# Product brief: walking, singing robot cat

**Who it is for**
- Children from three years up, who want a pet that moves, and parents who buy it as a boxed gift.
- We make toys and toy components. We have moulding, pressing, die casting, sewing, printing and electronics lines, and regular suppliers of motors, castings, springs, textiles, wood and packaging.

**What it does**
- It walks forward on four legs, plays a tune, throws coloured light from its chest and has lit eyes.
- One switch starts and stops everything.
- A cord leash can be tied on.

**Targets**
- Volume: 200,000 a year.
- Size at any point of the stride: at most 190 mm high, 165 mm long and 110 mm wide.
- Mass: at most 300 g with cells.
- Walking speed: at least 40 mm/s on a hard, level floor.
- Supply: 4.5 V from household cells; 1.4 W walking and singing.
- Running time: at least one hour on fresh alkaline cells.

**What a child does to it**
- Presses on the back with 50 N.
- Pushes the face with 50 N.
- Pushes a paw forward or back with 20 N.
- Holds or forces a leg while the toy runs. Nothing may break, and it must walk on afterwards.
- Puts a cell in backwards. Nothing may be damaged.

**Environment and standards**
- Dry indoor use.
- EN 71 and IEC 62115 for this age group. Cells are reached only with a tool, and the fastener stays with the cover.

**Design reasoning**

**What a child's hand asks for**

Walking is the light load. The hard cases are the 20 N push on a paw and the leg held while the motor runs. A front paw's sole is 58.6 mm below its pivot. If a second point 11 mm away stops the leg from turning, that point sees 20 × 58.6 / 11 = 107 N and the pivot about 127 N. The linkage must carry that, or give way before it breaks.

**One motor for four legs**

A motor for each side would need two gear trains and something to keep left and right in step. One crankshaft with its ends half a turn apart does that by geometry, so I use one 130 motor.

The front legs ride directly on crank pins of 3 mm throw. A fixed peg 11 mm above the shaft runs in a slot in each shoulder, so the paw traces an oval and rises and falls 6 mm. For the rear legs I consider a second crankshaft, but at the hips it would run through the gearbox's rear corner. Instead they rock on fixed posts. A 71.3 mm side bar from each crank drives a socket 12.5 mm above the hip, which gives asin(3 / 12.5) = 14° each way. Each rear leg swings against the front leg on its side, so diagonal legs move together.

The price is uneven strides, about 36 mm in front and 27 mm behind. The paws must slip a little.

**Fitting the drive between the legs**

The side bars leave 30.6 mm between them. The motor is 36.5 mm long with its shaft, so it can't lie across the body. It lies lengthwise and turns the drive through a crown gear. Its flats are 15 mm apart and fit the gearbox's 15.4 mm inside width. The box is 18.4 mm wide.

The cells go underneath. The AAA tray's roof is 2.6 mm below the box. AA cells are about 4 mm thicker and would not fit, so I choose three AAA cells side by side.

**Gears and a clutch that lets go**

Four stages, 10:28, 10:32, 10:32 and 10:40, give 114.7:1. At 6,800 rpm the crankshaft turns at 59 rpm. With 0.5 mN m at the motor and 60% efficiency, it gets 0.5 × 114.7 × 0.6 = 34 mN m. I estimate walking peaks of up to 75 mN m and a stall torque of 160 mN m, or 110 on tired cells.

The clutch has to slip between those figures. An 8.2 N spring presses the output gear against 45° face teeth at 6 mm radius. Without friction that is 8.2 × 6 = 49 mN m. Friction should raise it to 85 with fresh grease and 100 with old. The window is narrow.

The gears are moulded acetal of module 0.5. The three between the motor's pinion and the output gear run on 2 mm steel pins. At 100 mN m the last mesh carries 0.1 / 0.010 = 10 N. The crankshaft is a 3 mm hexagon, headed from wire and hardened. It drives the pressed-on hubs and sets the cranks' angle.

**Keeping the hand's force off the shaft**

The clutch can't help when a crank pin stands fully fore or aft, because a horizontal push then has no lever on the shaft. So each acetal crank has a 14.4 mm journal in the torso wall, right behind its pin. It runs clear in walking and bears only under a hand's force. The 127 N acts about 3.8 mm from the root of the 7 mm pin: 127 × 3.8 / 33 = 15 MPa. Acetal yields at about 65, which leaves room for the notch at the root.

At the rear the side bar sees 20 × 56 / 12.5 = 90 N. Pin-ended and unsupported, its 8 × 3 mm section would buckle at about 94 N. Guides on the gearbox and torso, 32 mm apart, hold it from both sides. The leg's socket lies outboard of the bar, so the push also bends it: 90 × 10.4 / 12 = 78 MPa with the force midway along the pin, over acetal's yield. The bar must be thicker, unless a fuller sum clears it.

**Shells that close round everything**

At 200,000 a year the sculpted pieces are injection moulded. A body split into top and bottom would need slides for the leg posts. Left and right halves draw sideways, along the posts, and can trap the neck, tail, lamp and tray as they close. Torso, head, ears, visor, legs, paws, gearbox and tray are ABS. Torso and head walls are 1.8 mm, the legs' 1.6 mm.

The legs are open on their inner side and need no slides. The paws are separate cups that snap on, because they draw upright. The tail is soft TPE. A hand can bend it.

**Light, sound and cells**

The dome is clear polycarbonate with small lenses behind most of its facets, focused on red, green and blue lamps. A red polystyrene lens puts 58 pins into the visor's eye dots. A 27 mm speaker is glued over a closed duct behind slots in the left cheek.

The positive plates stand 0.4 mm behind the bay's ends. A cell's pip reaches them, while the flat end of a reversed cell should stop short. At the two wide plates the bay's end alone would hold that flat end on one side only, and the cell could tilt onto the metal. So two plastic rests, 1.4 mm wide, stand in slots beside each wide plate's tab, and one of them holds the cell's other side. The slots are open at the top, so the plate still slides in from below. A MOSFET on the sound board also blocks a supply that is reversed as a whole. The motor has its own MOSFET and resettable fuse, so the slide switch carries 0.25 A at most.

Thin stranded leads end at the sound board in four keyed plugs of 2, 3, 4 and 5 ways. Four wires go up the neck, and a guard keeps the forward wires off a screw boss.

**Building and opening it**

1. The shaft group, gears and motor go into one gearbox half. The other half is screwed on, then the cranks with their bars are pressed home.
2. The tray gets its contacts and switch. The head closes round face and speaker, and the ears are glued on.
3. Gearbox, tray, board, lamp and head slide into the left torso half, which holds them upright.
4. The plugs and tail go in, then the right half is screwed on.
5. The legs, already wearing their paws, take one screw each.

Each pivot stands 0.3 mm proud of the leg's hub, so the screw can't clamp the leg. For service, the legs and right half come off with a screwdriver. The door's screw cuts through the door once and then turns on a thin neck that keeps it there.

**Check against the brief**

- **Volume:** the formed pieces come from moulds, dies, heading and coiling; cavities and line time for 200,000 a year are still to be worked out.
- **Size:** met; about 173 of 190 mm high with the chest at its highest, 145 of 165 mm long with a rear paw fully back, 96 of 110 mm wide over the paws.
- **Mass:** to be weighed; I estimate 205 to 250 g with cells.
- **Speed:** to be tested. The shorter stride gives 2 × 27 × 59 / 60 = 53 mm/s before slip.
- **Supply:** to be measured; 4.5 V × 0.3 A = 1.35 W against 1.4 W, but the current is an estimate. If it is higher, the lamps must be dimmed.
- **Running time:** to be tested; one hour takes 0.3 Ah, which an alkaline AAA cell should hold.
- **50 N on the back:** to be tested. With two paws sharing it equally, each pivot root bends at 10 MPa or less; the shell itself is unproven.
- **50 N on the face:** to be tested. The push acts about 38 mm above the neck and pulls with some 48 N on a flange that hooks 1.6 mm under the collar.
- **20 N on a paw:** the crank pins hold at 15 MPa. The roots of the ABS guide pegs and hip posts are to be worked out, the side bar's bending put right and the whole leg tested.
- **Held leg:** to be tested, with fresh and old grease.
- **Reversed cell:** to be tested in all three places. The plates are recessed, and the cell's flat end rests on plastic on both sides. If it still touched a plate, the other two cells could drive current through it until it leaks or bursts.
- **Tune, lights, one switch:** speaker, lenses and switch are drawn; the melody chip, lamps, MOSFETs and fuses aren't in the model yet.
- **Leash:** a moulded lug under the breastplate is provided; its pull strength is to be tested.
- **Standards:** to be tested; the door needs a tool and keeps its screw. Dry indoor use asks for no seals.

These weak spots stay open:

- The clutch slips only about 10 mN m above the highest walking peak; if tests close that gap, its spring must change.
- The motor's fuse holds 0.2 A against 0.18 A in walking, and less when warm. A larger one that still trips below the 0.6 A stall must be chosen.
- The rear paws rock without a lift of their own.
- Some mould shut-offs have only 0.5 to 0.7° of draft, and the torso's crank bores and bar slots have none; they need more.
- The gates on tray, visor and dome must be clipped flush.

design.py (build123d, millimetres) builds the pieces and their assembly, and ends with product, the parts list, where each made piece names the folder of its shop programs. Its other words: bodies: what moves as one, the first standing still; joins: how the copies of a body hold; joints: a tree, each at 0 in the pose drawn; stops: copies that meet at the end of a range; loops: pins that close a linkage; couples: gears, screws, belts and cables; cables: drawn only; order: each copy with the way it comes from, and how far; show: about six seconds of the product at work; along: threaded on before the wire is fixed; yearly: how many are made in a year; spec: the ratings, loads, sizes and flows of such a product; drives: what moves each axis; balances: it walks, flies, swims or balances. Part 1 of 2:

FILE: design.py
"""Walking, singing robot cat. x is to the cat's left, y toward its tail, z up."""

import math
from functools import cache
from itertools import accumulate

from build123d import *


# ---- Mouldings
WALL, LEG_WALL, RIB = 1.8, 1.6, 1.2
SKIN_DRAFT, DRAFT = 1.5, 0.7  # degrees: sculpted faces; bosses, ribs and recesses
PLAY = 0.15  # a side, between mouldings
FIT = 0.1  # on the diameter, in the gearbox's bearings
LEAD = 0.5  # lead-in on bores, sockets and pegs
GRIP = 0.015  # interference of an acetal hub, as a share of the shaft's size
SCREW_D, SCREW_L, PILOT, SCREW_HOLE = 2.3, 8, 1.9, 2.5
BOSS_D, SPIGOT_D, SPIGOT_L, WELL_D, WELL_FLOOR = 4.8, 3.8, 1.5, 5, 2

# ---- Walking linkage; places are (y, z)
CRANK_AT, HIP_AT = (1.5, 60), (72, 57)
GUIDE_AT, GUIDE_D = (2.6, 71), 6  # peg in the shoulder's slot
THROW, CRANK_ANGLE = 3, 90  # the left pin stands this far aft of its lowest place
HIP_LEVER, BAR_LENGTH = 12.5, 71.3
RECESS_X, LEG_X, POST_END, POST_D = 21.5, 22.5, 31, 6
STEP_END, STEP_D, HIP_STEP_D = 27.5, 7, 8  # thick roots of the crank pins and the hip posts
# Each crank has a journal in the torso's wall, right behind its pin: it runs clear in walking, and takes a hand's force on a paw off the shaft
JOURNAL_D, JOURNAL_PLAY, JOURNAL_PAD, JOURNAL_CORES = 14.4, 0.35, 0.6, (4.1, 3)  # cored by three holes: radius, diameter
CRANK_X, CRANK_HUB_D, CRANK_FLANGE = 10.5, 7.4, (18.4, 1)  # flange: diameter, thickness
ECCENTRIC_D = CRANK_HUB_D + 2 * THROW + 0.2
BAR_X, BAR_T, BAR_W, BAR_EYE_D, BAR_PIN_D, BAR_PIN_END = 15.3, 3, 8, 17.6, 7, 32
SLOT_RIBS, BRACE_T, BRACE_X = (8.4, 13), 1.4, 15.7  # ribs that carry a hand's force from a paw into the shells
BRACES = [((2.6, 73.4), 35), (HIP_AT, 17)]  # middle and length; each points at a peg of the gearbox

# ---- Gearbox, 114.7:1. The teeth are long: with all play taken up, the contact ratio stays over 1.1
MODULE, SHIFT, BACKLASH, PRESSURE = 0.5, 0.3, 0.1, 20
PINION_ADDENDUM, WHEEL_ADDENDUM, MOTOR_ADDENDUM, DEDENDUM = 1.3, 0.8, 1.1, 1.35  # modules
PINION_Z, CROWN_Z, WHEEL_Z, OUTPUT_Z = 10, 28, 32, 40
WHEEL_W, PINION_W, OUTPUT_W, OUTPUT_WEB = 1.8, 4.2, 2.7, 1.2
MOTOR_PINION_W, PINION_CAP, PINION_COLLAR = 5.3, 0.8, (6.4, 2)  # the cap stops on the shaft's end; collar: diameter, length
CROWN_X, SECOND_X, THIRD_X, OUTPUT_X = -5.8, -1.6, 0.8, 4.1
CROWN_HUB, CROWN_DISC, CROWN_L, CROWN_RING = 1.2, 1.3, 6.4, (6.9, 8.1)
PIN_D, PIN_L, END_PLAY, CROWN_SEAT = 2, 16, 0.2, 0.05
SHAFT_AF, SHAFT_L = 3, 38  # hexagon: it drives the hubs and sets the cranks half a turn apart
# Slip clutch: 8.2 N on 45 degree teeth at 6 mm let go at 0.085 N m in fresh grease and 0.1 in old; walking takes 0.075 at most; the motor stalls at 0.16, on tired cells at 0.11
DOG_X, DOG_T, DOG_HUB_D, DOG_RING, DOG_TEETH, DOG_TOOTH, DOG_LIFT = 7.4, 1.2, 6, (5, 7), 12, 0.8, 0.7
CLUTCH_D, CLUTCH_WIRE, CLUTCH_L, CLUTCH_FREE = 7.6, 0.7, OUTPUT_X + DOG_X - DOG_T, 14.7
DOG_FLANGE_R, SEAT_FLANGE_R = DOG_RING[1] + 0.3, CLUTCH_D / 2 + 0.2  # the seat is small enough for the third gear to pass it
BOX_X, BOX_WALL, BOX_FRONT, BOX_H, BOX_NOSE_R = 9.2, 1.5, -9.5, 23.4, 12.4
TRAIN_SLOPE = 35
THIRD_AT = tuple(c + MODULE * (OUTPUT_Z + PINION_Z) / 2 * f(math.radians(TRAIN_SLOPE)) for c, f in zip(CRANK_AT, (math.cos, math.sin)))
TRAIN_Z, STAGE = THIRD_AT[1], MODULE * (WHEEL_Z + PINION_Z) / 2
SECOND_AT, CROWN_AT = (THIRD_AT[0] + STAGE, TRAIN_Z), (THIRD_AT[0] + 2 * STAGE, TRAIN_Z)
GEAR_FACES = {CROWN_AT: (CROWN_X, CROWN_X + CROWN_L), SECOND_AT: (SECOND_X, SECOND_X + WHEEL_W + PINION_W), THIRD_AT: (THIRD_X, THIRD_X + WHEEL_W + PINION_W)}
MOTOR_D, MOTOR_FLATS, MOTOR_L, MOTOR_NOSE, MOTOR_TAIL, MOTOR_SHAFT_L = 20, 15, 25, (6, 1.6), (10, 2), 9.5  # 130 motor
MOTOR_Y = CROWN_AT[0] + 14
MOTOR_PINION_Y = MOTOR_Y - MOTOR_SHAFT_L - PINION_CAP
MOTOR_TAB = (3, 23.5, 12.5)  # each side of the middle, behind the face, above the axis
MOTOR_VENTS = [((51, TRAIN_Z), 6, 13), ((64.5, 69.5), 11, 11)]  # middle, length, height
BOX_REAR = MOTOR_Y + MOTOR_L + 0.2 + BOX_WALL
BOX_SCREWS = [(-4.5, 74), (41.8, TRAIN_Z - 6.6), (41.8, TRAIN_Z + 6.6)]
BOX_PEGS, BOX_PEG_D, BOX_PEG_L = [(22, 75), (62, 58.6)], 4, 6
BAR_GUIDES, BAR_FORK, BAR_RING_D = [(24, 62.6), (56, 66.9)], 10.9, 15  # the rear guide is a fork of that width; the ring lies behind the bar's eye

# ---- Sculpted bodies: outline rows (u, v, fullness), height, crown (u, v, share of the outline that stays flat along u and v)
TORSO = ([(95, 62, 3.1), (93, 79, 3.2), (83, 90.5, 3.2), (62, 94, 2.9), (40, 94, 2.4), (20, 96, 2.6), (2, 97, 3.1), (-16, 91, 3), (-23.5, 80, 2.6),
          (-24.5, 64, 2.4), (-21.5, 53, 2.3), (-15, 46, 2.5), (-6, 41, 2.8), (10, 37.5, 3.4), (40, 36.5, 4), (72, 37.5, 4), (89, 45, 3.4)], 28, (38, 63, 0.55, 0.05))
HEAD = ([(23, 111, 2.6), (27, 127, 2.1), (23.5, 144, 2), (12, 155.5, 2.15), (-4, 159, 2.3), (-18, 156, 2.3), (-26.5, 148.5, 2.2), (-33.5, 137, 2.1),
         (-38.5, 124, 2.2), (-40, 114, 2.45), (-36, 103.5, 2.6), (-25, 98.8, 2.6), (-8, 98.3, 2.6), (11, 102, 2.8)], 32.5, (-5, 121, 0.05, 0.05))

# ---- Torso
SHOULDER_RECESS = [(29.6, 53), (27.6, 65), (23, 76), (15.3, 84.8), (4, 87.2), (-5.7, 80.8), (-11.5, 70.5), (-13.5, 58.7), (-10.5, 47.5), (-7, 36), (3, 29), (15, 27), (28, 31), (32.8, 41.5)]
THIGH_RECESS = [(93, 55), (93.5, 67), (88.5, 78.5), (78, 84.3), (66, 84.3), (57.3, 76), (55, 64.5), (57.5, 53), (58.5, 41), (61, 30), (72, 25), (84, 25), (95, 32), (94, 43.5)]
BROW = [(24, 65), (23.8, 77), (15.9, 85.8), (4, 88.3), (-6.7, 81.8), (-12.7, 71), (-14.4, 61), (-10.5, 53), (0, 53), (14, 56)]
BROW_SLOPE, BROW_TOP, BROW_FADE = [(14, 4), (19, 3.5), (26.6, 0)], 84, 5.5  # rows (x, flare) at that height; it leans in below
BREASTPLATE, BREASTPLATE_H = [(-3, 51.7), (13.3, 62), (12.6, 81.5), (-3, 82.3)], 0.9  # (x, z)
SHIELD, SHIELD_H = [(-3, 55.7), (7.8, 61.5), (8.1, 67.3), (-3, 67.9)], 1.5
CHEST_LINE = [(-23, 62.3), (-17.5, 55.7), (-8, 47.5)]
SADDLE, SADDLE_H = [(50, 106), (24, 104), (22, 93), (26, 83), (33, 76.8), (42, 75.2), (50, 78.5), (57, 84), (66, 87.5), (76, 90), (76, 101)], 0.6
GROOVE_W, GROOVE_DEPTH = 1, 0.4
NECK_AT, NECK_TILT, NECK_KEY = (-4, 98), 21, 3
COLLAR = [(0, -15), (20, -15), (24.2, -7.5), (22.9, -1.2), (21.7, -0.25), (18.2, 0), (0, 0)]  # (radius, height)
COLLAR_ROOM = [(0, -14), (18, -14), (22.2, -7.3), (20.3, -2), (18.2, -1.8), (18.2, 14), (0, 14)]
LAMP_AT, LAMP_TILT = (-35.3, 80.5), 38
BOWL = [(0, -10.5), (8, -9.7), (13.6, -6.6), (15.6, -4), (15.7, -1.6), (14.5, -0.3), (11.7, 0), (0, 0)]
BOWL_ROOM = [(0, -8.8), (7.4, -8), (11.9, -5.3), (12, -4.1), (13.3, -4), (13.3, -1.6), (11.7, -1.5), (11.7, 4), (0, 4)]
STEM_Z, STEM_R, STEM_SPAN = 82.3, 4, (17, 30.5)  # wire passage behind the lamp
RIM_BLEND = 2.2
LEASH_SLOT = (-12.5, 44, 35, 7, 1.8)  # place, slope, length, half width
LEASH_LUG, LEASH_EYE = (6.4, 1.1, 2), (3, 1.1)  # length, height over the slot's middle, width; length and roof of the passage for the cord
TAIL_EYE, TAIL_HOLE = (82, 79), ((86.3, 86), 25, 6.2)  # place, lean, diameter
TORSO_SCREWS = [((-18, 65), 180), ((-12.5, 52), 225), ((28, 87.5), 90), ((87, 53), -20)]  # place, direction of the tie rib
TAIL_PATH = [(83.4, 81.4, 2.2), (86.3, 86, 2.5), (87.5, 93, 2.5), (85.8, 99.7, 2.5), (83.8, 105.5, 2.4), (85.3, 110.2, 2.2), (89.5, 112.4, 2), (92.3, 112.3, 1.9)]  # y, z, radius
TAIL_EYE_D, TAIL_EYE_T = 8.8, 5.2

# ---- Chest lamp
DOME_R, DOME_SINK, DOME_WALL, DOME_FLANGE = 11.4, 2, 1.5, (13.1, -2.8, -1.65)
DOME_FACETS = [(29, 12), (43, 12), (56, 18), (68, 18), (80, 18)]  # degrees from the pole, count
DOME_EYE = (2.3, 4.2)
LENSLET_R, LENSLET_AT = 5.3, 9.1  # a lens behind each facet above the lowest ring, its focus (radius / 0.586 in PC) on the lamps
DOME_PEG_D, DOME_PEG_AT = 1.6, 11.4  # glued in the lamp board, so that both go in as one

# ---- Head
NECK = [(0, -5), (19.8, -3.6), (19.8, -2.05), (18, -1.9), (18, 0.1), (19.9, 0.25), (19.9, 13), (0, 13)]
COLLAR_RELIEF = [(0, -9), (36, -9), (36, 1.9), (0, -1.4)]
NECK_ROOM = [(0, -12), (16.3, -12), (16.3, 1.8), (18.1, 3), (18.1, 14), (0, 14)]
WINDOW = [(-46, 123.6), (-33.5, 123.6), (-28.3, 124.6), (-23.7, 128.1), (-20.2, 134.2), (-19.4, 139.7), (-20.3, 144.1), (-21.5, 147), (-23.9, 148.6), (-46, 148.6)]
VISOR_PROUD = 0.5
VISOR_HOOKS = [[(-36.8, 120.3), (-35.5, 120.3), (-34.3, 125.5), (-36.6, 127), (-37.8, 123.74), (-36.2, 123.72)],
               [(-21.3, 151.2), (-23.7, 148.48), (-25.6, 148.46), (-26.6, 147), (-23.2, 147.1), (-20.3, 150.4)]]
HOOK_W = 8
VISOR_STOPS = [[(-38.3, 118.8), (-34.3, 118.8), (-33.3, 123), (-34.65, 123), (-35.3, 120.1), (-38.1, 120.1)],
               [(-19.6, 148.9), (-18.2, 150.5), (-20.9, 153), (-21.8, 152), (-20, 150.4), (-21.3, 148.9)]]  # behind the hooks
EYE_AT, EYE_PITCH, EYE_SLANT, DOT_D = (11.3, 138.1), (1.85, 1.65), 0.21, 1.25
EYE_DOTS = [" ooooo ", "o ooooo", "o ooooo", "ooooooo", " ooooo "]
LENS_SIZE, LENS_T, LENS_PEG_X, EYE_BOARD_Y = (39, 14), 1.2, 5, -20
LENS_PIN_D = 0.85  # before draft; slim, so that the pins of both eyes enter the visor's dots at once
NOSE = ([(-36, 121.6, 1.8), (-37, 123.1, 2.2), (-39.2, 123.1, 2.2), (-40.4, 121.6, 1.8), (-40.2, 119.4, 1.4), (-38, 118.8, 1.4)], 6, (-37.3, 121.9, 0.15, 0.15))
WHISKERS, WHISKER_H = [[(-36.2, 118), (-31, 120.3), (-23, 121.6)], [(-37.2, 114.4), (-33, 114), (-28, 113.4)]], 0.45
CHEEK_SLOTS, CHEEK_SLOT_W = [((-11.5, 115), (3.5, 116.3)), ((-12, 110.4), (5, 111.9)), ((-12, 105.8), (6, 107.6))], 2.2
HEAD_SCREWS = [((13, 146), 45), ((19, 117), -20), ((-24, 107), 255)]
SPEAKER_AT, SPEAKER_X, SPEAKER_D, SPEAKER_RIM, SPEAKER_MAGNET = (-3, 116), 15.5, 27, 2.5, (13, 2.5)
EAR = [(20, 127), (31, 121), (33.8, 131), (34.7, 146), (33.3, 158), (30, 166.8), (25, 170), (19, 168.2), (11.6, 163), (5.5, 155), (10, 140)]  # (x, z)
EAR_Y, EAR_LEAN = -7, 20
EAR_FOOT = [(-20, 100), (30, 100), (30, 160), (-3.5, 131.5), (-8, 129.2), (-20, 128)]  # (y, z): the ear ends above this
EAR_FRONT = ([(*p, 2.8) for p in EAR], 3.6, (23, 148, 0.55, 0.7))
EAR_BACK = ([(*p, 2.1 if p[0] > 22 else 3.2) for p in EAR], 14, (22, 140, 0.1, 0.1))
EAR_SCOOP = ([(29, 138, 2), (30, 150, 2), (28.8, 160, 2), (25.5, 164.8, 2), (21, 162.5, 2), (15, 155, 2), (17, 142, 2)], 3, (24, 151, 0.3, 0.4))
EAR_BUD = ([(27.3, 152, 2), (27.6, 157, 2), (24.8, 161.6, 2), (20.5, 159.5, 2), (17.5, 153, 2), (22, 148, 2)], 2.4, (23.5, 155.5, 0.1, 0.1))
EAR_TAB_AT, EAR_TAB = (21.5, 148), (6, 1.3, 13)

# ---- Legs, about their pivots, x from the inner rim. Limb rows are (z, y front, y rear, x outside, corner radius)
LEG_WELL_D, KNEE_D, KNEE_X = 9.4, 11, 23.5
ANKLE_X, ANKLE_SIZE, TENON_SIZE, TENON_L = 12.7, (13, 15), (11, 12.8), 10.6
BARB, TENON_SLIT = 0.5, (3.4, 4.7)
ANKLE_PIP = (1.2, 0.7, 5)  # diameter, height, place above the paw's seat
FRONT_LEG = dict(
    top=([(21, -3, 2.4), (19.5, 10, 2.3), (14, 19.5, 2.3), (5, 23.3, 2.3), (-4, 20.7, 2.3), (-10, 11, 2.2), (-11, 0, 2.2), (-6, -10, 2.4), (5, -16, 2.5), (16, -14, 2.5)], 22.3, (3.5, -1, 0.08, 0.08)),
    limbs=[[(-2, -8, 17.5, 18.5, 8), (-10, -5, 20.6, 21, 7), (-18, 0, 22.2, 21.7, 5.5), (-25, 3.3, 22.8, 21.7, 5)]],
    shin=[(-18.5, 4, 21.6, 20.9, 4), (-29, 3.9, 21.4, 20.6, 4), (-36, 2.6, 18.8, 19.9, 4)],
    flap=[(9, -22), (11.5, -30), (16, -31.5), (17, -22)], flap_x=21.4,
    lines=[[(-5.5, 25), (-3.7, 19), (-3.6, 14), (-4.4, 8), (-2.5, 2.5)], [(2, 2.5), (7, 2.7), (13, -0.5), (23, -3.5)]],
    creases=[], knee=(10.5, -18), cross=45, ankle_y=9, length=58.6)
REAR_LEG = dict(
    top=([(18, 0, 2.7), (16, 14, 2.5), (9, 23.7, 2.3), (0, 26.2, 2.3), (-9, 21, 2.3), (-14, 8, 2.4), (-12.5, -4, 2.6), (-6.5, -14, 3), (4, -18, 3.2), (14, -13.5, 3.2)], 22, (1, -1, 0.08, 0.08)),
    limbs=[[(-1, -10.5, 14.5, 16.5, 6), (-9, -9.6, 15.8, 19.8, 6), (-20.5, -4.2, 15.2, 19.6, 5)],
           [(-14.5, -9.2, 16.7, 21.5, 5), (-21, -6.2, 16.5, 21.5, 5), (-28, -2.5, 16.3, 21.2, 5)]],
    shin=[(-21.5, -1.2, 15.3, 20.2, 4), (-29.5, -1.2, 14.9, 19.8, 4), (-35, -1.2, 14.3, 19.5, 4)],
    flap=[(3, -25), (5.5, -33), (10, -34), (10.8, -25)], flap_x=20.8,
    lines=[[(0.5, 28), (-1.5, 22), (-2.5, 17), (-2.1, 11), (-1.5, 3)]],
    creases=[[(-13, -13.3), (-4, -13.3), (5, -13.3)], [(1.5, 2), (6.2, 0), (7.4, -5), (7.5, -12)]], knee=(7.5, -14.5), cross=0, ankle_y=6.3, length=56)
RIM_SLANT = [(0, -9), (4, -25)]  # (x, z): the inner rim leans out below the torso

# ---- Paw: lobes (x, y, half width, half length, squareness in plan, height, fullness)
PAW_LOBES = [(0, -4.2, 6.4, 8.6, 2.2, 11.6, 2.8), (5.7, -2.4, 6.9, 9, 2.2, 11, 2.8), (-5.7, -2.4, 6.9, 9, 2.2, 11, 2.8), (0, 1, 9, 10.4, 2.5, 18.8, 2.9),
             (6.7, 5.2, 5.8, 7.2, 2.3, 17.2, 3), (-6.7, 5.2, 5.8, 7.2, 2.3, 17.2, 3), (0, 5, 9.7, 9.6, 4, 16, 5.5)]
PAW_ANKLE_Y, PAW_SEAT, PAW_SLEEVE = 4.5, 14, 7.5
PAW_HEEL = (7, 12)  # the sole rises behind this y, by this angle

# ---- Battery bay for three AAA cells (IEC 60086 R03)
TRAY_AT, TRAY_WALL, BAY = (47.5, 42.2), 1.3, (34.4, 48.4, 9.4)
TRAY_TOP = TRAY_AT[1] + BAY[2] + TRAY_WALL
CELL_D, CELL_L, CELL_PITCH, CELL_Z = 10.3, 44.3, 11.4, 4
# The plates lie 0.4 behind the bay's ends: a plus pip (0.8 at least) reaches them, the flat end of a reversed cell does not
CONTACT_Y, CONTACT_T, CONTACT_W, CONTACT_H = 24.6, 0.4, 6.4, 7.4
LIP_ANGLE, LIP_BEND, LIP_L = 35, 0.4, 1.8  # bent back at the bay's mouth, it leads the pip onto the plate
TAB_W, TAB_BEND, TAB_FOOT, TAB_EYE_D, TAB_EYE_IN = 3.2, 0.25, 3.5, 1, 1.6  # folded over the tray after fitting
BRIDGE_TAB_W, BRIDGE_SLOT = 1.6, (2.8, 1.8)  # a slot on each side of a bridge's tab lets the tray's rests through: far edge from the middle, floor
TAB_RISE = CONTACT_H + TRAY_WALL - TAB_BEND + 0.02
TAB_FLAT = TAB_RISE + math.pi / 2 * (TAB_BEND + CONTACT_T / 2) + TAB_FOOT
SPRING_D, SPRING_WIRE, SPRING_L, SPRING_FREE = 5.5, 0.5, 2 * CONTACT_Y - CELL_L, 7.5
WING_Y, WING_L, WING_X, TRAY_LEDGES = -2, 16, 21.3, (-20, 21)
GUSSET_X = 7.5  # where the ribs of the door screw's boss meet the tray's end
DOOR_Y, DOOR_X, DOOR_SCREW_Y, DOOR_SEAT_Z, TONGUE_X = (20.6, 82), 18.9, 77.6, TRAY_AT[1], 10
# The door's screw cuts its way through the door once and then turns on its neck, which is long enough for the thread to leave the tray
DOOR_SCREW_L, DOOR_SCREW_NECK, DOOR_FLOOR = 13, (1.6, 7.4), 1.6  # neck: diameter, length
SWITCH_Y, SWITCH_BODY, SWITCH_LEVER, SWITCH_TRAVEL, SWITCH_PITCH = 12.5, (3.9, 8.6, 3.6), (1.5, 3), 2, 2.54
LEDGE_Z, KNOB, KNOB_Z, SLIDER_FLANGE, OVERTRAVEL = 40.3, (4.2, 7.5), 34.6, (7.4, 13.4, 1.5), 0.6

# ---- Boards, sockets and wire
BOARD_T, WIRE_D, PAD_PITCH = 1, 0.9, 2.54
SOUND_BOARD, SOUND_AT, RAIL_X, RAIL_DEPTH = (32, 28), (53, 81), 3.5, 1.1
# Keyed side-entry sockets of 1.25 pitch (PicoBlade 53048 and 51021), no two alike: ways, x on the board, and the way the mouth points along y
SOCKETS = {"Supply": (3, -10, 1), "Motor": (2, -3, 1), "Lamp": (4, -2.2, -1), "Head": (5, -10.9, -1)}
PLUG_PITCH, SOCKET_SIZE, SOCKET_WALL, PLUG_L, PLUG_OUT = 1.25, (3, 5.5, 3.5), 0.5, 4, 0.8  # size: width beyond the pins, depth, height
WIRE_GUARD = ((19, 82.7), 6, -5)  # keeps the wires on the gearbox, clear of the back's screw boss: middle, length, end
LAMP_BOARD_D, LAMP_PADS = 26.2, [((k - 1.5) * PAD_PITCH, -5.5) for k in range(4)]
LAMP_KEY = (1.2, 2.4)
EYE_BOARD, EYE_PADS = (30, 13), [(-PAD_PITCH / 2 + 5, -4.4), (PAD_PITCH / 2 + 5, -4.4)]

EAR_PLANE = Plane((0, EAR_Y, 0), x_dir=(1, 0, 0), z_dir=(0, -1, 0))
EAR_WAY = Vector(math.sin(math.radians(EAR_LEAN)), 0, math.cos(math.radians(EAR_LEAN)))
NECK_PLANE = Plane(Location((0, *NECK_AT), (NECK_TILT, 0, 0)))
LAMP_PLANE = Plane(Location((0, *LAMP_AT), (90 + LAMP_TILT, 0, 0)))
TORSO_HALVES_GAP = TAIL_EYE_T / 2 + 0.1
CROWN_ROOT = CROWN_HUB + CROWN_DISC
DOOR_BOSS_H = DOOR_SCREW_L - DOOR_FLOOR + 2


# ---------------------------------------------------------------- Shapes that the pieces are built from

def tan(degrees):
    return math.tan(math.radians(degrees))


def polar(radius, degrees, about=(0, 0)):
    return about[0] + radius * math.cos(math.radians(degrees)), about[1] + radius * math.sin(math.radians(degrees))


def grown(points, by):
    """An anticlockwise outline, moved outward."""
    ps, out = [Vector(*p) for p in points], []
    for a, p, b in zip(ps[-1:] + ps, ps, ps[1:] + ps[:1]):
        s, t = (p - a).normalized(), (b - p).normalized()
        q = p + Vector(s.Y + t.Y, -s.X - t.X) * (by / (1 + s.dot(t)))
        out.append((q.X, q.Y))
    return out


def oblong(at, length, width, degrees=0):
    """The corners of a rectangle about a place."""
    return [polar(b * width / 2, degrees + 90, polar(a * length / 2, degrees, at)) for a, b in ((-1, -1), (1, -1), (1, 1), (-1, 1))]


def outline(points, height, plane=Plane.YZ, smooth=False):
    corners = [plane.from_local_coords((*p, height)) for p in points]
    if not smooth:
        return Wire.make_polygon(corners)
    ring, count = Edge.make_spline(corners, periodic=True), len(corners)
    return Wire([ring.trim(k / count, (k + 1) / count) for k in range(count)])


def slab(points, start, end, draft=DRAFT, plane=Plane.YZ, smooth=False):
    """A prism along the plane's normal that widens by its draft from start to end."""
    far = grown(points, abs(end - start) * tan(draft))
    return Solid.make_loft([outline(points, start, plane, smooth), outline(far, end, plane, smooth)], ruled=True)


def post(at, start, end, d, draft=DRAFT, plane=Plane.YZ, lead=0):
    """A round boss or hole along the plane's normal, d across at its start. A lead chamfers a boss there; a negative one opens a hole's mouth."""
    base, length = Plane(plane.from_local_coords((*at, start)), x_dir=plane.x_dir, z_dir=plane.z_dir * math.copysign(1, end - start)), abs(end - start)
    if lead:
        return turned([(0, 0), (d / 2 - lead, 0), (d / 2 + abs(lead) * tan(draft), abs(lead)), (d / 2 + length * tan(draft), length), (0, length)], base)
    return Solid.make_cone(d / 2, d / 2 + length * tan(draft), length, base) if draft else Solid.make_cylinder(d / 2, length, base)


def pocket(points, mouth, end, draft=0, plane=Plane.YZ, lead=LEAD):
    """A hole of that outline along the plane's normal, with a lead-in at its mouth."""
    rows = [(lead, mouth), (0, mouth + math.copysign(lead, end - mouth)), (-abs(end - mouth) * tan(draft), end)]
    return Solid.make_loft([outline(grown(points, by), height, plane) for by, height in rows], ruled=True)


def hex_bore(mouth, end):
    """A hub's light press fit on the crankshaft."""
    return pocket([polar(SHAFT_AF * (1 - GRIP) / math.sqrt(3), 60 * k) for k in range(6)], mouth, end, plane=Plane.XY, lead=0.3)


def pilot(at, mouth, end, plane=Plane.YZ):
    """A hole for a tapping screw, with draft."""
    return post(at, mouth, end, PILOT, -0.6, plane)


def stripe(line, width, start, end):
    """A band that follows a line in side view, drawn along x."""
    path = Edge.make_spline([(start, *p) for p in line])
    sides = [[path @ (k / 8) + (path % (k / 8)).cross(Vector(way * width / 2, 0, 0)) for k in range(9)] for way in (1, -1)]
    rim = Wire([*(Edge.make_spline(s) for s in sides), *(Edge.make_line(sides[0][k], sides[1][k]) for k in (0, -1))])
    return Solid.extrude(Face(rim), (end - start, 0, 0))


def turned(profile, plane, grow=0, blend=()):
    """A body of revolution about the plane's normal, from rows (radius, height); the rows named in blend are rounded."""
    rows = [plane.from_local_coords((r if was else 0, 0, h)) for (was, _), (r, h) in zip(profile, grown(profile, grow))]
    face = Face(Wire.make_polygon(rows))
    for k in blend:
        face = face.fillet_2d(RIM_BLEND, [face.vertices().sort_by_distance(rows[k])[0]])
    return Solid.revolve(face, 360, Axis(plane.origin, plane.z_dir))


def pillow(rows, height, crown, inset=0, plane=Plane.YZ, both=False, steps=13):
    """A smooth body that rises from an outline to a crown, with draft; it starts just behind the plane. inset gives a parallel skin, both adds the other side."""
    cu, cv, flat_u, flat_v = crown
    base = [Vector(u, v) for u, v, _ in rows]
    top = [Vector(cu + flat_u * (p.X - cu), cv + flat_v * (p.Y - cv)) for p in base]
    runs, fulls = [(p - q).length for p, q in zip(base, top)], [r[2] for r in rows]
    run, full = sum(runs) / len(rows), sum(fulls) / len(rows)
    knots = [0, *accumulate((q - p).length for p, q in zip(base, base[1:] + base[:1]))]
    rings = []
    for k in range(-1, steps + 1):
        out, up = polar(1, 90 * k / steps)
        out, up = (v / (abs(out) ** full + abs(up) ** full) ** (1 / full) for v in (out, up))
        rise = min(max(up, 0), 1)
        slope = math.atan2(run * rise ** (full - 1), height * abs(out) ** (full - 1))
        ring = [q + (p - q) * ((1 - rise ** n) ** (1 / n) * (1 - tan(SKIN_DRAFT) * height * up / r)) for p, q, r, n in zip(base, top, runs, fulls)]
        along = [((b - p).normalized() + (p - a).normalized()).normalized() for a, p, b in zip(ring[-1:] + ring, ring, ring[1:] + ring[:1])]
        rings.append([p + Vector(-t.Y, t.X) * (inset * math.cos(slope)) + Vector(0, 0, height * up - inset * math.sin(slope)) for p, t in zip(ring, along)])
    if both:
        rings = [[Vector(p.X, p.Y, -p.Z) for p in ring] for ring in rings[:1:-1]] + rings[1:]
    return Solid.make_loft([Wire([Edge.make_spline([plane.from_local_coords(p) for p in ring], periodic=True, parameters=knots)]) for ring in rings])


def limb(rows, inset=0):
    """A channel-shaped length of leg, lofted down through its rows; its flanks and both ends have draft along x."""
    wires = []
    for k, (z, front, rear, x, radius) in enumerate(rows):
        end, lean = (k == len(rows) - 1) - (k == 0), x * tan(SKIN_DRAFT)
        face = Face(Wire.make_polygon([(-3, front + inset), (x - inset, front + inset + lean), (x - inset, rear - inset - lean), (-3, rear - inset)]))
        face = face.fillet_2d(radius - inset, [v for v in face.vertices() if v.X > 0])
        wires.append(face.outer_wire().moved(Location((0, 0, z + end * inset), (0, -SKIN_DRAFT * end, 0))))
    return Solid.make_loft(wires)


def behind(x=0):
    """All that lies on the far side of the seam."""
    return Solid.make_box(100, 400, 400, Plane((x - 100, -200, -200)))


def screw_bosses(at, male, gap=0):
    """Solids and holes of one screw through a seam: the left half's boss has a spigot and the pilot hole, the right half's a socket and the well."""
    if male:
        return [post(at, -gap, 33, BOSS_D - 0.2), post(at, -gap - SPIGOT_L, 1 - gap, SPIGOT_D - 0.1, 0.5, lead=0.3)], [pilot(at, -gap - SPIGOT_L, 8)]
    floor = gap + SPIGOT_L
    return [post(at, gap, 33, WELL_D + 2 * RIB)], [post(at, gap, floor, SPIGOT_D + 0.1, 0, lead=-0.4), post(at, floor, floor + WELL_FLOOR, SCREW_HOLE, 0), post(at, floor + WELL_FLOOR, 40, WELL_D)]


def seam_screws(screws, male):
    """Bosses, their tie ribs, and their holes."""
    pairs = [screw_bosses(at, male) for at, _ in screws]
    ties = [slab(oblong(polar(6.5, way, at), 10, RIB - 0.2, way), 1, 30, 0.5) for at, way in screws]
    return [s for p in pairs for s in p[0]] + ties, [h for p in pairs for h in p[1]]


def gear_face(teeth, shift, addendum):
    """Involute teeth, the first one on +x."""
    pitch = MODULE * teeth / 2
    base, root, tip = pitch * math.cos(math.radians(PRESSURE)), pitch - MODULE * (DEDENDUM - shift), pitch + MODULE * addendum
    low = max(root, base)
    flank = [(r, half_tooth(teeth, shift, r)) for r in (low, 0.6 * low + 0.4 * tip, tip)]
    edges = []
    for k in range(teeth):
        a, b = 360 * k / teeth, 360 * (k + 1) / teeth
        up, down = ([polar(r, a + way * half) for r, half in flank] for way in (-1, 1))
        gap = [down[0], polar(root, a + flank[0][1]), polar(root, b - flank[0][1]), polar(low, b - flank[0][1])]
        edges += [Edge.make_three_point_arc(*up), Edge.make_line(up[-1], down[-1]), Edge.make_three_point_arc(*down[::-1])]
        edges += [Edge.make_line(p, q) for p, q in zip(gap, gap[1:]) if math.dist(p, q) > 1e-6]
    return Face(Wire(edges))


def half_tooth(teeth, shift, radius):
    """Half the angle that a tooth takes at a radius."""
    pitch, angle = MODULE * teeth / 2, math.radians(PRESSURE)
    there = math.acos(min(pitch * math.cos(angle) / radius, 1))
    thick = MODULE * (math.pi / 2 + 2 * shift * math.tan(angle)) - BACKLASH / 2
    return math.degrees(thick / (2 * pitch) + math.tan(angle) - angle - math.tan(there) + there)


# ---------------------------------------------------------------- Torso

@cache
def torso_skin(inset=0):
    return pillow(*TORSO, inset)


def lamp_stem(grow=0):
    return post((0, STEM_Z), *STEM_SPAN, 2 * (STEM_R + grow), 0, Plane.XZ)


def leg_recesses(inset=0):
    return [slab(grown(r, inset), RECESS_X - inset, 34, 1, smooth=True) for r in (SHOULDER_RECESS, THIGH_RECESS)]


@cache
def torso_room(grow=0):
    with BuildPart() as room:
        add(torso_skin(WALL - grow))
        add(turned(COLLAR_ROOM, NECK_PLANE, grow))
        add(turned(BOWL_ROOM, LAMP_PLANE, grow))
        add(lamp_stem(grow))
        add(leg_recesses(WALL - grow), mode=Mode.SUBTRACT)
    return room.part


def door_plan(grow=0):
    lean = DOOR_X * tan(DRAFT)
    front, rear = DOOR_Y
    return grown([(0, front), (DOOR_X, front + lean), (DOOR_X, rear - lean), (0, rear), (-DOOR_X, rear - lean), (-DOOR_X, front + lean)], grow)


def torso_openings(grow=0):
    """Battery door, switch slot and tail hole: all open toward the seam."""
    at, lean, d = TAIL_HOLE
    return [slab(door_plan(grow), 25, DOOR_SEAT_Z + 4 + grow, 0, Plane.XY),
            slab(grown(oblong((SWITCH_Y, 36), KNOB[1] + SWITCH_TRAVEL + 2 * OVERTRAVEL, 12), grow), -2, KNOB[0] / 2 + PLAY + grow, 0),
            post((0, 0), -5, 6, d + 2 * grow, 0, Plane(Location((0, *at), (-lean, 0, 0))))]


def leash_slot(left, grow=0):
    """The left half's notch clears the lug; the right half's is the passage under it."""
    (y, z, slope, length, half), depth = LEASH_SLOT, 4
    floor = -LEASH_LUG[1] + (0 if left else LEASH_EYE[1])
    return slab(oblong(polar(floor + depth / 2, 90 - slope, (y, z)), (length if left else LEASH_EYE[0]) + 2 * grow, depth, -slope), -2, half + grow, 0)


def leash_lug():
    """A low bridge on the right half, across the seam under the breastplate."""
    (y, z, slope, *_), (length, height, width) = LEASH_SLOT, LEASH_LUG
    with BuildPart() as lug:
        with BuildSketch(Plane.YZ), Locations(Location((y, z), -slope)), Locations((0, (WALL - height) / 2)):
            RectangleRounded(length, height + WALL, 1)
        extrude(amount=width / 2, both=True)
    return lug.part


@cache
def torso_shell():
    with BuildPart() as shell:
        add(torso_skin())
        # Raised panels: saddle, breastplate and its shield
        add(torso_skin(-SADDLE_H) & slab(SADDLE, -1.5, 34, -1, smooth=True))
        add(torso_skin(-BREASTPLATE_H) & slab(BREASTPLATE, 14, 32, 0, Plane.XZ))
        add(torso_skin(-SHIELD_H) & slab(SHIELD, 15, 32, 0, Plane.XZ))
        add(stripe(CHEST_LINE, GROOVE_W, 12.5, 30) & torso_skin(-GROOVE_DEPTH))
        # Collar, lamp bowl and the brow round the shoulder
        add(turned(COLLAR, NECK_PLANE, blend=(2, 3)))
        add(post((0, 0), 0, 12, 2 * COLLAR[4][0], 0, NECK_PLANE), mode=Mode.SUBTRACT)
        add(turned(BOWL, LAMP_PLANE, blend=(1, 2, 3, 4, 5)))
        add(lamp_stem(WALL))
        rings = [[(x + (z - BROW_TOP) * tan(BROW_FADE), y, z) for y, z in grown(BROW, flare)] for x, flare in BROW_SLOPE]
        add(Solid.make_loft([Wire([Edge.make_spline(ring, periodic=True)]) for ring in rings], ruled=True))
        add(leg_recesses(), mode=Mode.SUBTRACT)
        add(torso_room(), mode=Mode.SUBTRACT)
        # Flat ledge for the switch slider and the door's tongues
        add(torso_room(0.5) & slab([(3, 30), (DOOR_Y[0] + 2, 30), (DOOR_Y[0] + 2, LEDGE_Z), (3, LEDGE_Z)], -1, 19, 0.5))
        add(behind(), mode=Mode.SUBTRACT)
        add(torso_openings(), mode=Mode.SUBTRACT)
        # Hip post, shoulder guide, the crank's bearing and the slot for the bar's pin
        floor, pad, inside = RECESS_X - 1, RECESS_X + JOURNAL_PAD, RECESS_X - WALL
        add([post(HIP_AT, floor, LEG_X - 0.1, HIP_STEP_D + 3, 0), post(HIP_AT, STEP_END, floor, HIP_STEP_D - 0.15, 0.6, lead=LEAD), post(HIP_AT, POST_END, floor, POST_D - 0.1, 0.6, lead=0.3)])
        add([post(CRANK_AT, floor, pad, JOURNAL_D + 3.2, 0), post(GUIDE_AT, floor, pad, GUIDE_D + 4, 0), post(GUIDE_AT, LEG_X + 4, floor, GUIDE_D - 0.1, 0.6, lead=LEAD)])
        add([pilot(HIP_AT, POST_END, POST_END - SCREW_L - 0.8), post(GUIDE_AT, floor + 1, LEG_X + 4, 2), post(CRANK_AT, inside, LEG_X, JOURNAL_D + JOURNAL_PLAY, 0, lead=-0.4),
             pocket(oblong((HIP_AT[0], HIP_AT[1] + HIP_LEVER - 0.25), 2 * THROW + BAR_PIN_D + 1.6, BAR_PIN_D + 1.2), inside, LEG_X, lead=0.4)], mode=Mode.SUBTRACT)
        # Keys against the turning of the head and of the lamp board
        add(slab(oblong((COLLAR[5][0] - 0.4, 0), 2.8, NECK_KEY), -1.6, -0.2, 0, NECK_PLANE))
        add(slab(oblong((LAMP_BOARD_D / 2, 0), 2 * LAMP_KEY[0], LAMP_KEY[1]), DOME_FLANGE[1] - 1.6, DOME_FLANGE[1] - 0.1, 0, LAMP_PLANE))
    return shell.part


def torso_fittings(left):
    """Seats of the gearbox, the tray and the sound board, braces behind the legs' posts, and pads behind the side bar: solids and holes.
    The left half guides each unit nearly to the seam and holds it upright; the right half only has to find it with its lead-ins."""
    wing, mouth = (TRAY_AT[0] + WING_Y, TRAY_AT[1] + TRAY_WALL / 2), DOOR_X + 0.2
    solids = [post(at, BOX_X + 0.1, 30, BOX_PEG_D + 2.6) for at in BOX_PEGS] + [slab(oblong((wing[0], wing[1] - 0.8), WING_L + 3.2, TRAY_WALL + 5.1), mouth, 30)]
    holes = [post(at, BOX_X + 0.1, 19, BOX_PEG_D + 0.2, -0.5, lead=-LEAD) for at in BOX_PEGS] + [pocket(oblong(wing, WING_L + 0.4, TRAY_WALL + 0.3), mouth, WING_X + 0.2, 0.5)]
    for y in TRAY_LEDGES:
        reach = RAIL_X if left else BAY[0] / 2 - 1
        solids.append(slab(oblong((TRAY_AT[0] + y, TRAY_TOP + 0.1 + (DOOR_X - reach) * tan(0.5) + BRACE_T / 2), 6, BRACE_T), reach, 30, 0.5))
        solids.append(slab(oblong((TRAY_AT[0] + y, TRAY_TOP - 2.5), RIB, 7), BAY[0] / 2 + TRAY_WALL + 0.05, 30))
    for (at, length), peg in zip(BRACES, BOX_PEGS):
        solids.append(slab(oblong(at, length, BRACE_T, math.degrees(math.atan2(peg[1] - at[1], peg[0] - at[0]))), BRACE_X, 30))
    solids += [slab(oblong(at, RIB, BAR_W), BAR_X + BAR_T + 0.3, RECESS_X - 1) for at in BAR_GUIDES]
    edge, board_z = SOUND_BOARD[0] / 2, SOUND_AT[1] + BOARD_T / 2
    start, lead = (RAIL_X, 0.3) if left else (edge - 2.5, 0.8)
    offset, width = (SOUND_BOARD[1] / 2 - RAIL_DEPTH + 1.6, 3.2) if left else (5, RIB - 0.1)
    solids += [slab(oblong((SOUND_AT[0] + way * offset, board_z), width, BOARD_T + 2 * lead + 2), start, 30, 0.5) for way in (1, -1)]
    holes.append(pocket(oblong((SOUND_AT[0], board_z), SOUND_BOARD[1] + 0.4, BOARD_T + 0.3), start, edge + 0.1, 0.3, lead=lead))
    if left:
        at, length, end = WIRE_GUARD
        solids.append(slab(oblong(at, length, BRACE_T), end, 30, 0.5))
    return solids, holes


def torso_half(left):
    with BuildPart() as half:
        add(torso_shell())
        if not left:
            add(leash_lug())
        add(leash_slot(left), mode=Mode.SUBTRACT)
        bosses, holes = seam_screws(TORSO_SCREWS, left)
        tail_boss, tail_holes = screw_bosses(TAIL_EYE, left, TORSO_HALVES_GAP)
        fittings, sockets = torso_fittings(left)
        add((Part() + bosses + tail_boss + fittings) & (torso_room(0.5) + behind()))
        add(holes + tail_holes + sockets, mode=Mode.SUBTRACT)
        if not left:
            mirror(about=Plane.YZ, mode=Mode.REPLACE)
    return half.part


def make_torso_left():
    return torso_half(True)


def make_torso_right():
    return torso_half(False)


def make_tail():
    with BuildPart() as tail:
        path = Edge.make_spline([(0, y, z) for y, z, _ in TAIL_PATH])
        steps, tip = 2 * (len(TAIL_PATH) - 1), TAIL_PATH[-1][2]
        rings = [(path @ (k / steps), path % (k / steps), (TAIL_PATH[k // 2][2] + TAIL_PATH[(k + 1) // 2][2]) / 2) for k in range(steps + 1)]
        rings += [(path @ 1 + (path % 1) * (tip * up), path % 1, tip * out) for out, up in (polar(1, a) for a in (25, 50, 72))]
        add(Solid.make_loft([Wire.make_circle(radius, Plane(at, x_dir=(1, 0, 0), z_dir=way)) for at, way, radius in rings]))
        with BuildSketch(Plane.YZ), Locations(TAIL_EYE):  # eye on the rump's screw boss
            Circle(TAIL_EYE_D / 2)
        extrude(amount=TAIL_EYE_T / 2, both=True)
        add(post(TAIL_EYE, -4, 4, BOSS_D + 0.1, 0), mode=Mode.SUBTRACT)
    return tail.part


def facet_ways(rings):
    return [Vector(*polar(out, 360 * (k + ring % 2 / 2) / count), up) for ring, (pole, count) in enumerate(rings) for out, up in [polar(1, 90 - pole)] for k in range(count)]


def dome_room():
    """The hollow, with a convex lens at the pole and behind each facet that the core can draw from."""
    with BuildPart() as room:
        with Locations((0, 0, DOME_FLANGE[1] - 0.2)):
            Sphere(DOME_R - DOME_WALL + 0.4, rotation=(0, 0, 7))
        for way in (Vector(0, 0, 1), *facet_ways(DOME_FACETS[:-1])):
            with Locations(Plane(way * (LENSLET_AT + LENSLET_R) - Vector(0, 0, DOME_SINK), x_dir=way, z_dir=Plane((0, 0, 0), z_dir=way).y_dir)):
                Sphere(LENSLET_R, mode=Mode.SUBTRACT)
    return room.part


def make_dome():
    flange_r, low, high = DOME_FLANGE
    with BuildPart() as dome:
        with BuildSketch(Plane.XY.offset(high)):
            Circle(DOME_R + 0.1)
        extrude(amount=DOME_R - DOME_SINK - high - 0.6, taper=1)
        for way in facet_ways(DOME_FACETS):
            split(bisect_by=Plane(way * (DOME_R - 0.15) - Vector(0, 0, DOME_SINK), z_dir=way), keep=Keep.BOTTOM)
        # Bull's eye at the pole, and the flange that the rim traps
        with BuildSketch(Plane.XY.offset(DOME_R - DOME_SINK - 1.6)):
            Circle(DOME_EYE[1])
        extrude(amount=1.2, taper=15)
        with BuildSketch(Plane.XY.offset(DOME_R - DOME_SINK - 0.5)):
            Circle(DOME_EYE[0])
        extrude(amount=0.5, taper=30)
        with BuildSketch(Plane.XY.offset(low)):
            Circle(flange_r)
        extrude(amount=high - low)
        add(dome_room(), mode=Mode.SUBTRACT)
        add([post((0, way * DOME_PEG_AT), low - BOARD_T, low, DOME_PEG_D - 0.15, 0, Plane.XY, 0.3) for way in (1, -1)])
    return dome.part


# ---------------------------------------------------------------- Head

@cache
def head_skin(inset=0, both=False):
    return pillow(*HEAD, inset, both=both)


@cache
def head_room(grow=0):
    return head_skin(WALL - grow) - turned(COLLAR_RELIEF, NECK_PLANE, WALL - grow) + turned(NECK_ROOM, NECK_PLANE, grow)


def visor_window(grow=0):
    """The visor's outline in side view, drawn along x; it narrows away from the seam."""
    wires = []
    for x in (0, 34):
        points = [Vector(x, *p) for p in grown(WINDOW, grow - x * tan(DRAFT))]
        ends = [points[-2], points[-1], points[0], points[1]]
        wires.append(Wire([Edge.make_spline(points[1:-1], tangents=[(0, 1, 0), (0, -1, 0)]), *(Edge.make_line(a, b) for a, b in zip(ends, ends[1:]))]))
    return Solid.make_loft(wires, ruled=True)


def ear_tab():
    width, thick, length = EAR_TAB
    return slab(oblong(EAR_TAB_AT, width, length, -EAR_LEAN), -0.15, thick - 0.15, 0, EAR_PLANE)


def cheek_slots(grow=0):
    return [slab(grown(oblong(((a[0] + b[0]) / 2, (a[1] + b[1]) / 2), math.dist(a, b), CHEEK_SLOT_W - 0.3, math.degrees(math.atan2(b[1] - a[1], b[0] - a[0]))), grow), 19.5 - grow, 34) for a, b in CHEEK_SLOTS]


def head_openings(grow=0):
    """Cheek slots, the slot for the ear's tab, and the notch for the collar's key."""
    tab = slab(grown(oblong((EAR_Y + 0.15 - EAR_TAB[1] / 2, EAR_TAB_AT[1] + 0.3), EAR_TAB[1] + 0.05, 12), grow), 14 - grow, 34, 0.5)
    key = slab(grown(oblong((19, 0), 7, NECK_KEY + 2 * PLAY), grow), -1.8, 0, 0, NECK_PLANE)
    return [*cheek_slots(grow), tab, key]

@cache
def head_shell():
    with BuildPart() as shell:
        add(head_skin())
        add(pillow(*NOSE, steps=7))
        for line in WHISKERS:
            add(stripe(line, GROOVE_W, 8, 34) & head_skin(-WHISKER_H))
        add(turned(COLLAR_RELIEF, NECK_PLANE), mode=Mode.SUBTRACT)
        add(turned(NECK, NECK_PLANE))
        add(head_room(), mode=Mode.SUBTRACT)
        add(behind(), mode=Mode.SUBTRACT)
        add(visor_window(), mode=Mode.SUBTRACT)
        add(head_openings(), mode=Mode.SUBTRACT)
    return shell.part


def head_half(left):
    with BuildPart() as half:
        add(head_shell())
        bosses, holes = seam_screws(HEAD_SCREWS, left)
        bosses += [slab(stop, 0.3, 22) for stop in VISOR_STOPS]
        add((Part() + bosses) & (head_skin(WALL / 2) + behind()))
        if left:  # the speaker's whole rim is glued on a closed duct round the slots
            duct = (post(SPEAKER_AT, SPEAKER_X - 2, 40, SPEAKER_D + 2.2) + cheek_slots(RIB)[-1]) & head_room(0.5)
            add(duct - post(SPEAKER_AT, SPEAKER_X - 2, SPEAKER_X, SPEAKER_D + 0.15, -0.7, lead=-0.4) - post(SPEAKER_AT, SPEAKER_X, 35, SPEAKER_D - 1.6, -DRAFT))
            holes += cheek_slots()
        add(holes, mode=Mode.SUBTRACT)
        if not left:
            mirror(about=Plane.YZ, mode=Mode.REPLACE)
    return half.part


def make_head_left():
    return head_half(True)


def make_head_right():
    return head_half(False)


def ear_hollow():
    """The room in the ear, open toward the head."""
    return pillow(*EAR_BACK, WALL, EAR_PLANE).mirror(EAR_PLANE) - slab([(-30, 100), (EAR_Y - 0.35, 100), (EAR_Y + 0.75, 200), (-30, 200)], -10, 70, 0)


def ear_seat(grow=0):
    """The head's crown and all below the ear's foot."""
    return head_skin(-0.1 - grow) + slab(grown(EAR_FOOT, grow), -1, 60, 0)


@cache
def make_ear_left():
    with BuildPart() as ear:
        add(pillow(*EAR_BACK, plane=EAR_PLANE).mirror(EAR_PLANE))
        split(bisect_by=EAR_PLANE, keep=Keep.BOTTOM)
        add(pillow(*EAR_FRONT, plane=EAR_PLANE, steps=7).split(EAR_PLANE, Keep.TOP))
        # Scoop in the face, with a bud on its floor
        face = EAR_PLANE.offset(EAR_FRONT[1] + 0.6)
        add(pillow(*EAR_SCOOP, plane=face, steps=7).mirror(face), mode=Mode.SUBTRACT)
        add(pillow(*EAR_BUD, plane=EAR_PLANE.offset(0.7), steps=7))
        add(ear_hollow(), mode=Mode.SUBTRACT)
        add(ear_seat(), mode=Mode.SUBTRACT)
        add(ear_tab())
    return ear.part


def make_ear_right():
    with BuildPart() as ear:
        add(make_ear_left())
        mirror(about=Plane.YZ, mode=Mode.REPLACE)
    return ear.part


def eye_dots():
    """(x, z) of each dot. The eyes slant down outward, as mirror images, but both have their glint on the cat's right."""
    return [(side * (EYE_AT[0] + out * EYE_PITCH[0]), EYE_AT[1] + (2 - row) * EYE_PITCH[1] - out * EYE_PITCH[0] * EYE_SLANT)
            for side in (1, -1) for row, dots in enumerate(EYE_DOTS) for k, dot in enumerate(dots) if dot == "o" for out in [side * (k - 3)]]


@cache
def face_depth(at):
    """How far forward the head's skin lies at a place (x, z)."""
    skin = max(head_skin().faces(), key=lambda f: f.area)
    return max(-p.Y for p, _ in skin.find_intersection_points(Axis((abs(at[0]), 0, at[1]), (0, 1, 0))))


def make_visor():
    with BuildPart() as visor:
        half = visor_window(-PLAY)
        add(head_skin(-VISOR_PROUD, True) & (half + half.mirror(Plane.YZ)))
        add(head_skin(WALL - VISOR_PROUD, True), mode=Mode.SUBTRACT)
        add([slab(hook, -HOOK_W / 2, HOOK_W / 2, 0) for hook in VISOR_HOOKS])
        with BuildSketch(Plane.XZ.offset(20)), Locations(*eye_dots()):
            Circle(DOT_D / 2)
        extrude(amount=20, mode=Mode.SUBTRACT)
    return visor.part


def make_eye_lens():
    """A red light guide: a plate behind the visor with a pin in each dot, and the eye board's posts."""
    face, middle = WALL - VISOR_PROUD + 0.08, (0, EYE_AT[1])
    with BuildPart() as lens:
        with BuildSketch(Plane.XZ.offset(20)), Locations(middle):
            RectangleRounded(*LENS_SIZE, 3)
        extrude(amount=20)
        add(head_skin(face, True), mode=Mode.INTERSECT)
        add(Compound([post(at, face_depth(at) + 2, face_depth(at) - 4, LENS_PIN_D, plane=Plane.XZ) for at in eye_dots()]) & head_skin(0.05 - VISOR_PROUD, True))
        add(head_skin(face + LENS_T, True), mode=Mode.SUBTRACT)
        peg = (-LENS_PEG_X, EYE_AT[1])
        for at, d in ((middle, BOSS_D), (peg, 3.2)):
            add(post(at, -EYE_BOARD_Y, 36, d, plane=Plane.XZ) & head_skin(face + LENS_T / 2, True))
        add(post(peg, -EYE_BOARD_Y - 2, -EYE_BOARD_Y, 1.8, 0, Plane.XZ))
        add(pilot(middle, -EYE_BOARD_Y, -EYE_BOARD_Y + SCREW_L, Plane.XZ), mode=Mode.SUBTRACT)
    return lens.part


# ---------------------------------------------------------------- Legs

def leg_rows(leg):
    """The leg's lengths below its top: upper parts, shin, and the tenon for the paw."""
    seat, y = PAW_SEAT - leg["length"], leg["ankle_y"]
    row = lambda z, size, radius: (z, y - size[1] / 2, y + size[1] / 2, ANKLE_X + size[0] / 2, radius)
    return [*leg["limbs"], [*leg["shin"], row(seat, ANKLE_SIZE, 4)]], [row(z, TENON_SIZE, 3.2) for z in (seat + 3, seat - TENON_L)]


def leg_room(leg, grow=0):
    lengths, tenon = leg_rows(leg)
    with BuildPart() as room:
        add(pillow(*leg["top"], LEG_WALL - grow))
        for rows in lengths:
            add(limb(rows, LEG_WALL - grow))
        add(limb([(z + way * 3, *rest) for (z, *rest), way in zip(tenon, (1, -1))], RIB - grow))
        add(post(leg["knee"], KNEE_X - LEG_WALL - 0.3 + grow, 8, KNEE_D - 2 * (LEG_WALL - grow)))
    return room.part


def leg_inside(leg, shift=0):
    """All that lies on the torso's side of the leg's rim."""
    seat, ankle = PAW_SEAT - leg["length"], ANKLE_X - ANKLE_SIZE[0] / 2
    rim = [(0, 60), *RIM_SLANT, (ankle, seat + 2), (ANKLE_X - TENON_SIZE[0] / 2, seat - 0.2), (ANKLE_X - TENON_SIZE[0] / 2, -90)]
    return slab([(-40, 60), (-40, -90), *[(x + shift, z) for x, z in rim[::-1]]], -60, 60, 0, Plane.XZ)


def tenon_slits(leg):
    seat, (near, far) = PAW_SEAT - leg["length"], TENON_SLIT
    return [slab(oblong((leg["ankle_y"] + way * (near + far) / 2, seat - TENON_L / 2 - 0.8), far - near, TENON_L + 0.4), ANKLE_X + 2, ANKLE_X + 7) for way in (1, -1)]


HUB_END = POST_END - LEG_X - 0.3  # the post stands proud, so that its screw can't clamp the leg


@cache
def leg_shell(front):
    leg = FRONT_LEG if front else REAR_LEG
    lengths, tenon = leg_rows(leg)
    with BuildPart() as shell:
        add(pillow(*leg["top"]))
        for line in leg["lines"]:
            add(stripe(line, GROOVE_W, -1, 25) - pillow(*leg["top"], GROOVE_DEPTH), mode=Mode.SUBTRACT)
        add(limb(lengths[0]))
        for line in leg["creases"]:
            add(stripe(line, GROOVE_W, -4, 25) - pillow(*leg["top"], GROOVE_DEPTH) - limb(lengths[0], GROOVE_DEPTH), mode=Mode.SUBTRACT)
        for rows in (*lengths[1:], tenon):
            add(limb(rows))
        add(slab(leg["flap"], leg["flap_x"], leg["flap_x"] - 2, 3))
        # Knee disc with its cross
        add(post(leg["knee"], KNEE_X, 14, KNEE_D, 2, lead=0.3))
        with BuildSketch(Plane.YZ.offset(KNEE_X)), Locations(leg["knee"]):
            Circle(KNEE_D / 2 - 1.1)
            for turn in (0, 90):
                Rectangle(KNEE_D, 1.7, rotation=leg["cross"] + turn, mode=Mode.SUBTRACT)
            Circle(1.7, mode=Mode.SUBTRACT)
        extrude(amount=-0.5, mode=Mode.SUBTRACT)
        # Barbs that catch under the paw's sleeve
        seat = PAW_SEAT - leg["length"]
        catch, tip = seat - PAW_SLEEVE - 0.1, seat - TENON_L + 0.5
        for way in (1, -1):
            flank, crest = (leg["ankle_y"] + way * (TENON_SIZE[1] / 2 + by) for by in (-0.45, BARB))
            add(slab([(flank - way * 0.5, tip), (flank, tip), (crest, catch - 0.4), (crest, catch), (flank - way * 0.5, catch)][::way], 6, ANKLE_X + 2, -DRAFT))
        add(leg_room(leg), mode=Mode.SUBTRACT)
        add(leg_inside(leg), mode=Mode.SUBTRACT)
        add(tenon_slits(leg), mode=Mode.SUBTRACT)
        # Ejector pips on the rim, over the paw
        (pip_d, pip_h, up), (above, ankle), rim = ANKLE_PIP, lengths[-1][-2:], ANKLE_X - ANKLE_SIZE[0] / 2
        for k, way in ((1, 1), (2, -1)):
            y = ankle[k] + (above[k] - ankle[k]) * up / (above[0] - seat) + way * (LEG_WALL / 2 + 0.2)
            add(post((y, seat + up), rim - 0.4 - pip_h, rim, pip_d, 0, lead=0.2))
        # Hub under the screw's well; the guide slot in a front leg, the bar's socket in a rear one, ribbed to the shell
        root = STEP_D if front else HIP_STEP_D
        inner = [post((0, 0), 0, HUB_END, root + 2.4, SKIN_DRAFT), post((0, 0), HUB_END - 2, 25, LEG_WELL_D + 2 * RIB)]
        if front:
            inner += [slab(oblong((way * (GUIDE_D / 2 + PLAY + BRACE_T / 2), 14), BRACE_T, 24), 0.3, 25, 0.6) for way in (1, -1)]
        else:
            inner += [post((0, HIP_LEVER), 0, 25, BAR_PIN_D + 2.7), slab(oblong((0, HIP_LEVER / 2 + 0.5), RIB, 8), 1, 25, 0.5)]
        inner += [slab(oblong((way * 13.4, z), 20, RIB - 0.2), 0.6, 25, 0.6) for way in (1, -1) for z in (SLOT_RIBS if front else [HIP_LEVER])]
        within = pillow(*leg["top"], LEG_WALL / 2)
        for solid in inner:
            add(solid & within)
        add([post((0, 0), 0, STEP_END - LEG_X + 0.4, root + 0.25, -DRAFT, lead=-0.4), post((0, 0), HUB_END, 1, POST_D + 0.2), post((0, 0), HUB_END, 26, LEG_WELL_D - 0.3)], mode=Mode.SUBTRACT)
        if not front:
            add(post((0, HIP_LEVER), 0, 16, BAR_PIN_D + 0.35, -DRAFT, lead=-LEAD), mode=Mode.SUBTRACT)
    return shell.part


def other_side(part):
    with BuildPart() as twin:
        add(part)
        mirror(about=Plane.YZ, mode=Mode.REPLACE)
    return twin.part


def make_front_leg_left():
    return leg_shell(True)


def make_front_leg_right():
    return other_side(leg_shell(True))


def make_rear_leg_left():
    return leg_shell(False)


def make_rear_leg_right():
    return other_side(leg_shell(False))


def paw_body(inset=0):
    with BuildPart() as body:
        for x, y, wide, long, square, height, full in PAW_LOBES:
            ways = [polar(1, 105 + 30 * k) for k in range(12)]
            rows = [(x + (wide - inset) * math.copysign(abs(c) ** (2 / square), c), y + (long - inset) * math.copysign(abs(s) ** (2 / square), s), full) for c, s in ways]
            add(pillow(rows, height - inset, (x, y, 0.25, 0.25), plane=Plane.XY))
    return body.part


def paw_under(shift=0):
    """All that lies under the sole."""
    y, slope = PAW_HEEL
    return slab([(-40, -30), (40, -30), (40, (40 - y) * tan(slope) + shift), (y, shift), (-40, shift)], -40, 40, 0)


def paw_socket(grow=0):
    return slab(oblong((0, PAW_ANKLE_Y), ANKLE_SIZE[0] + 0.5 + 2 * grow, ANKLE_SIZE[1] + 0.6 + 2 * grow), PAW_SEAT - grow, 24, 3, Plane.XY)


def make_paw():
    with BuildPart() as paw:
        add(paw_body())
        add(paw_body(LEG_WALL) - slab(oblong((0, PAW_ANKLE_Y), ANKLE_SIZE[0] + 2.4, ANKLE_SIZE[1] + 2.4), PAW_SEAT - PAW_SLEEVE, 24, 2, Plane.XY), mode=Mode.SUBTRACT)
        add(paw_under(), mode=Mode.SUBTRACT)
        add(paw_socket(), mode=Mode.SUBTRACT)
        with BuildSketch(Plane.XY.offset(PAW_SEAT)), Locations((0, PAW_ANKLE_Y)):
            Rectangle(TENON_SIZE[0] + 0.2, TENON_SIZE[1] - 0.3)
        extrude(amount=-PAW_SLEEVE - 1, taper=-0.5, mode=Mode.SUBTRACT)
    return paw.part


# ---------------------------------------------------------------- Gearbox and linkage

def gearbox_plan(inset=0):
    with BuildSketch(Plane.YZ) as plan:
        with Locations(((BOX_FRONT + BOX_REAR) / 2, TRAIN_Z)):
            RectangleRounded(BOX_REAR - BOX_FRONT - 2 * inset, BOX_H - 2 * inset, 2 - inset)
        with Locations(CRANK_AT):
            Circle(BOX_NOSE_R - inset)
    return plan.sketch


def gearbox_openings(grow=0):
    """Seats for the motor's two bearing bosses, and the notch for its tabs."""
    axis = Plane((0, MOTOR_Y, TRAIN_Z), x_dir=(1, 0, 0), z_dir=(0, 1, 0))
    return [post((0, 0), -BOX_WALL - 1, 0.5, MOTOR_NOSE[0] + 0.1 + 2 * grow, 0, axis), post((0, 0), MOTOR_L - 1, MOTOR_L + 20, MOTOR_TAIL[0] + 0.1 + 2 * grow, 0, axis),
            slab(grown(oblong((MOTOR_Y + MOTOR_TAB[1] - 0.6, TRAIN_Z + BOX_H / 2), 3.6, 6), grow), -1, MOTOR_TAB[0] + 2 + grow, -DRAFT)]


def pin_x(at):
    """A gear's pin lies centred on it, 5 deep in each half."""
    return sum(GEAR_FACES[at]) / 2


def pin_floor(at, left):
    return PIN_L / 2 + 0.1 + pin_x(at) * (1 if left else -1)
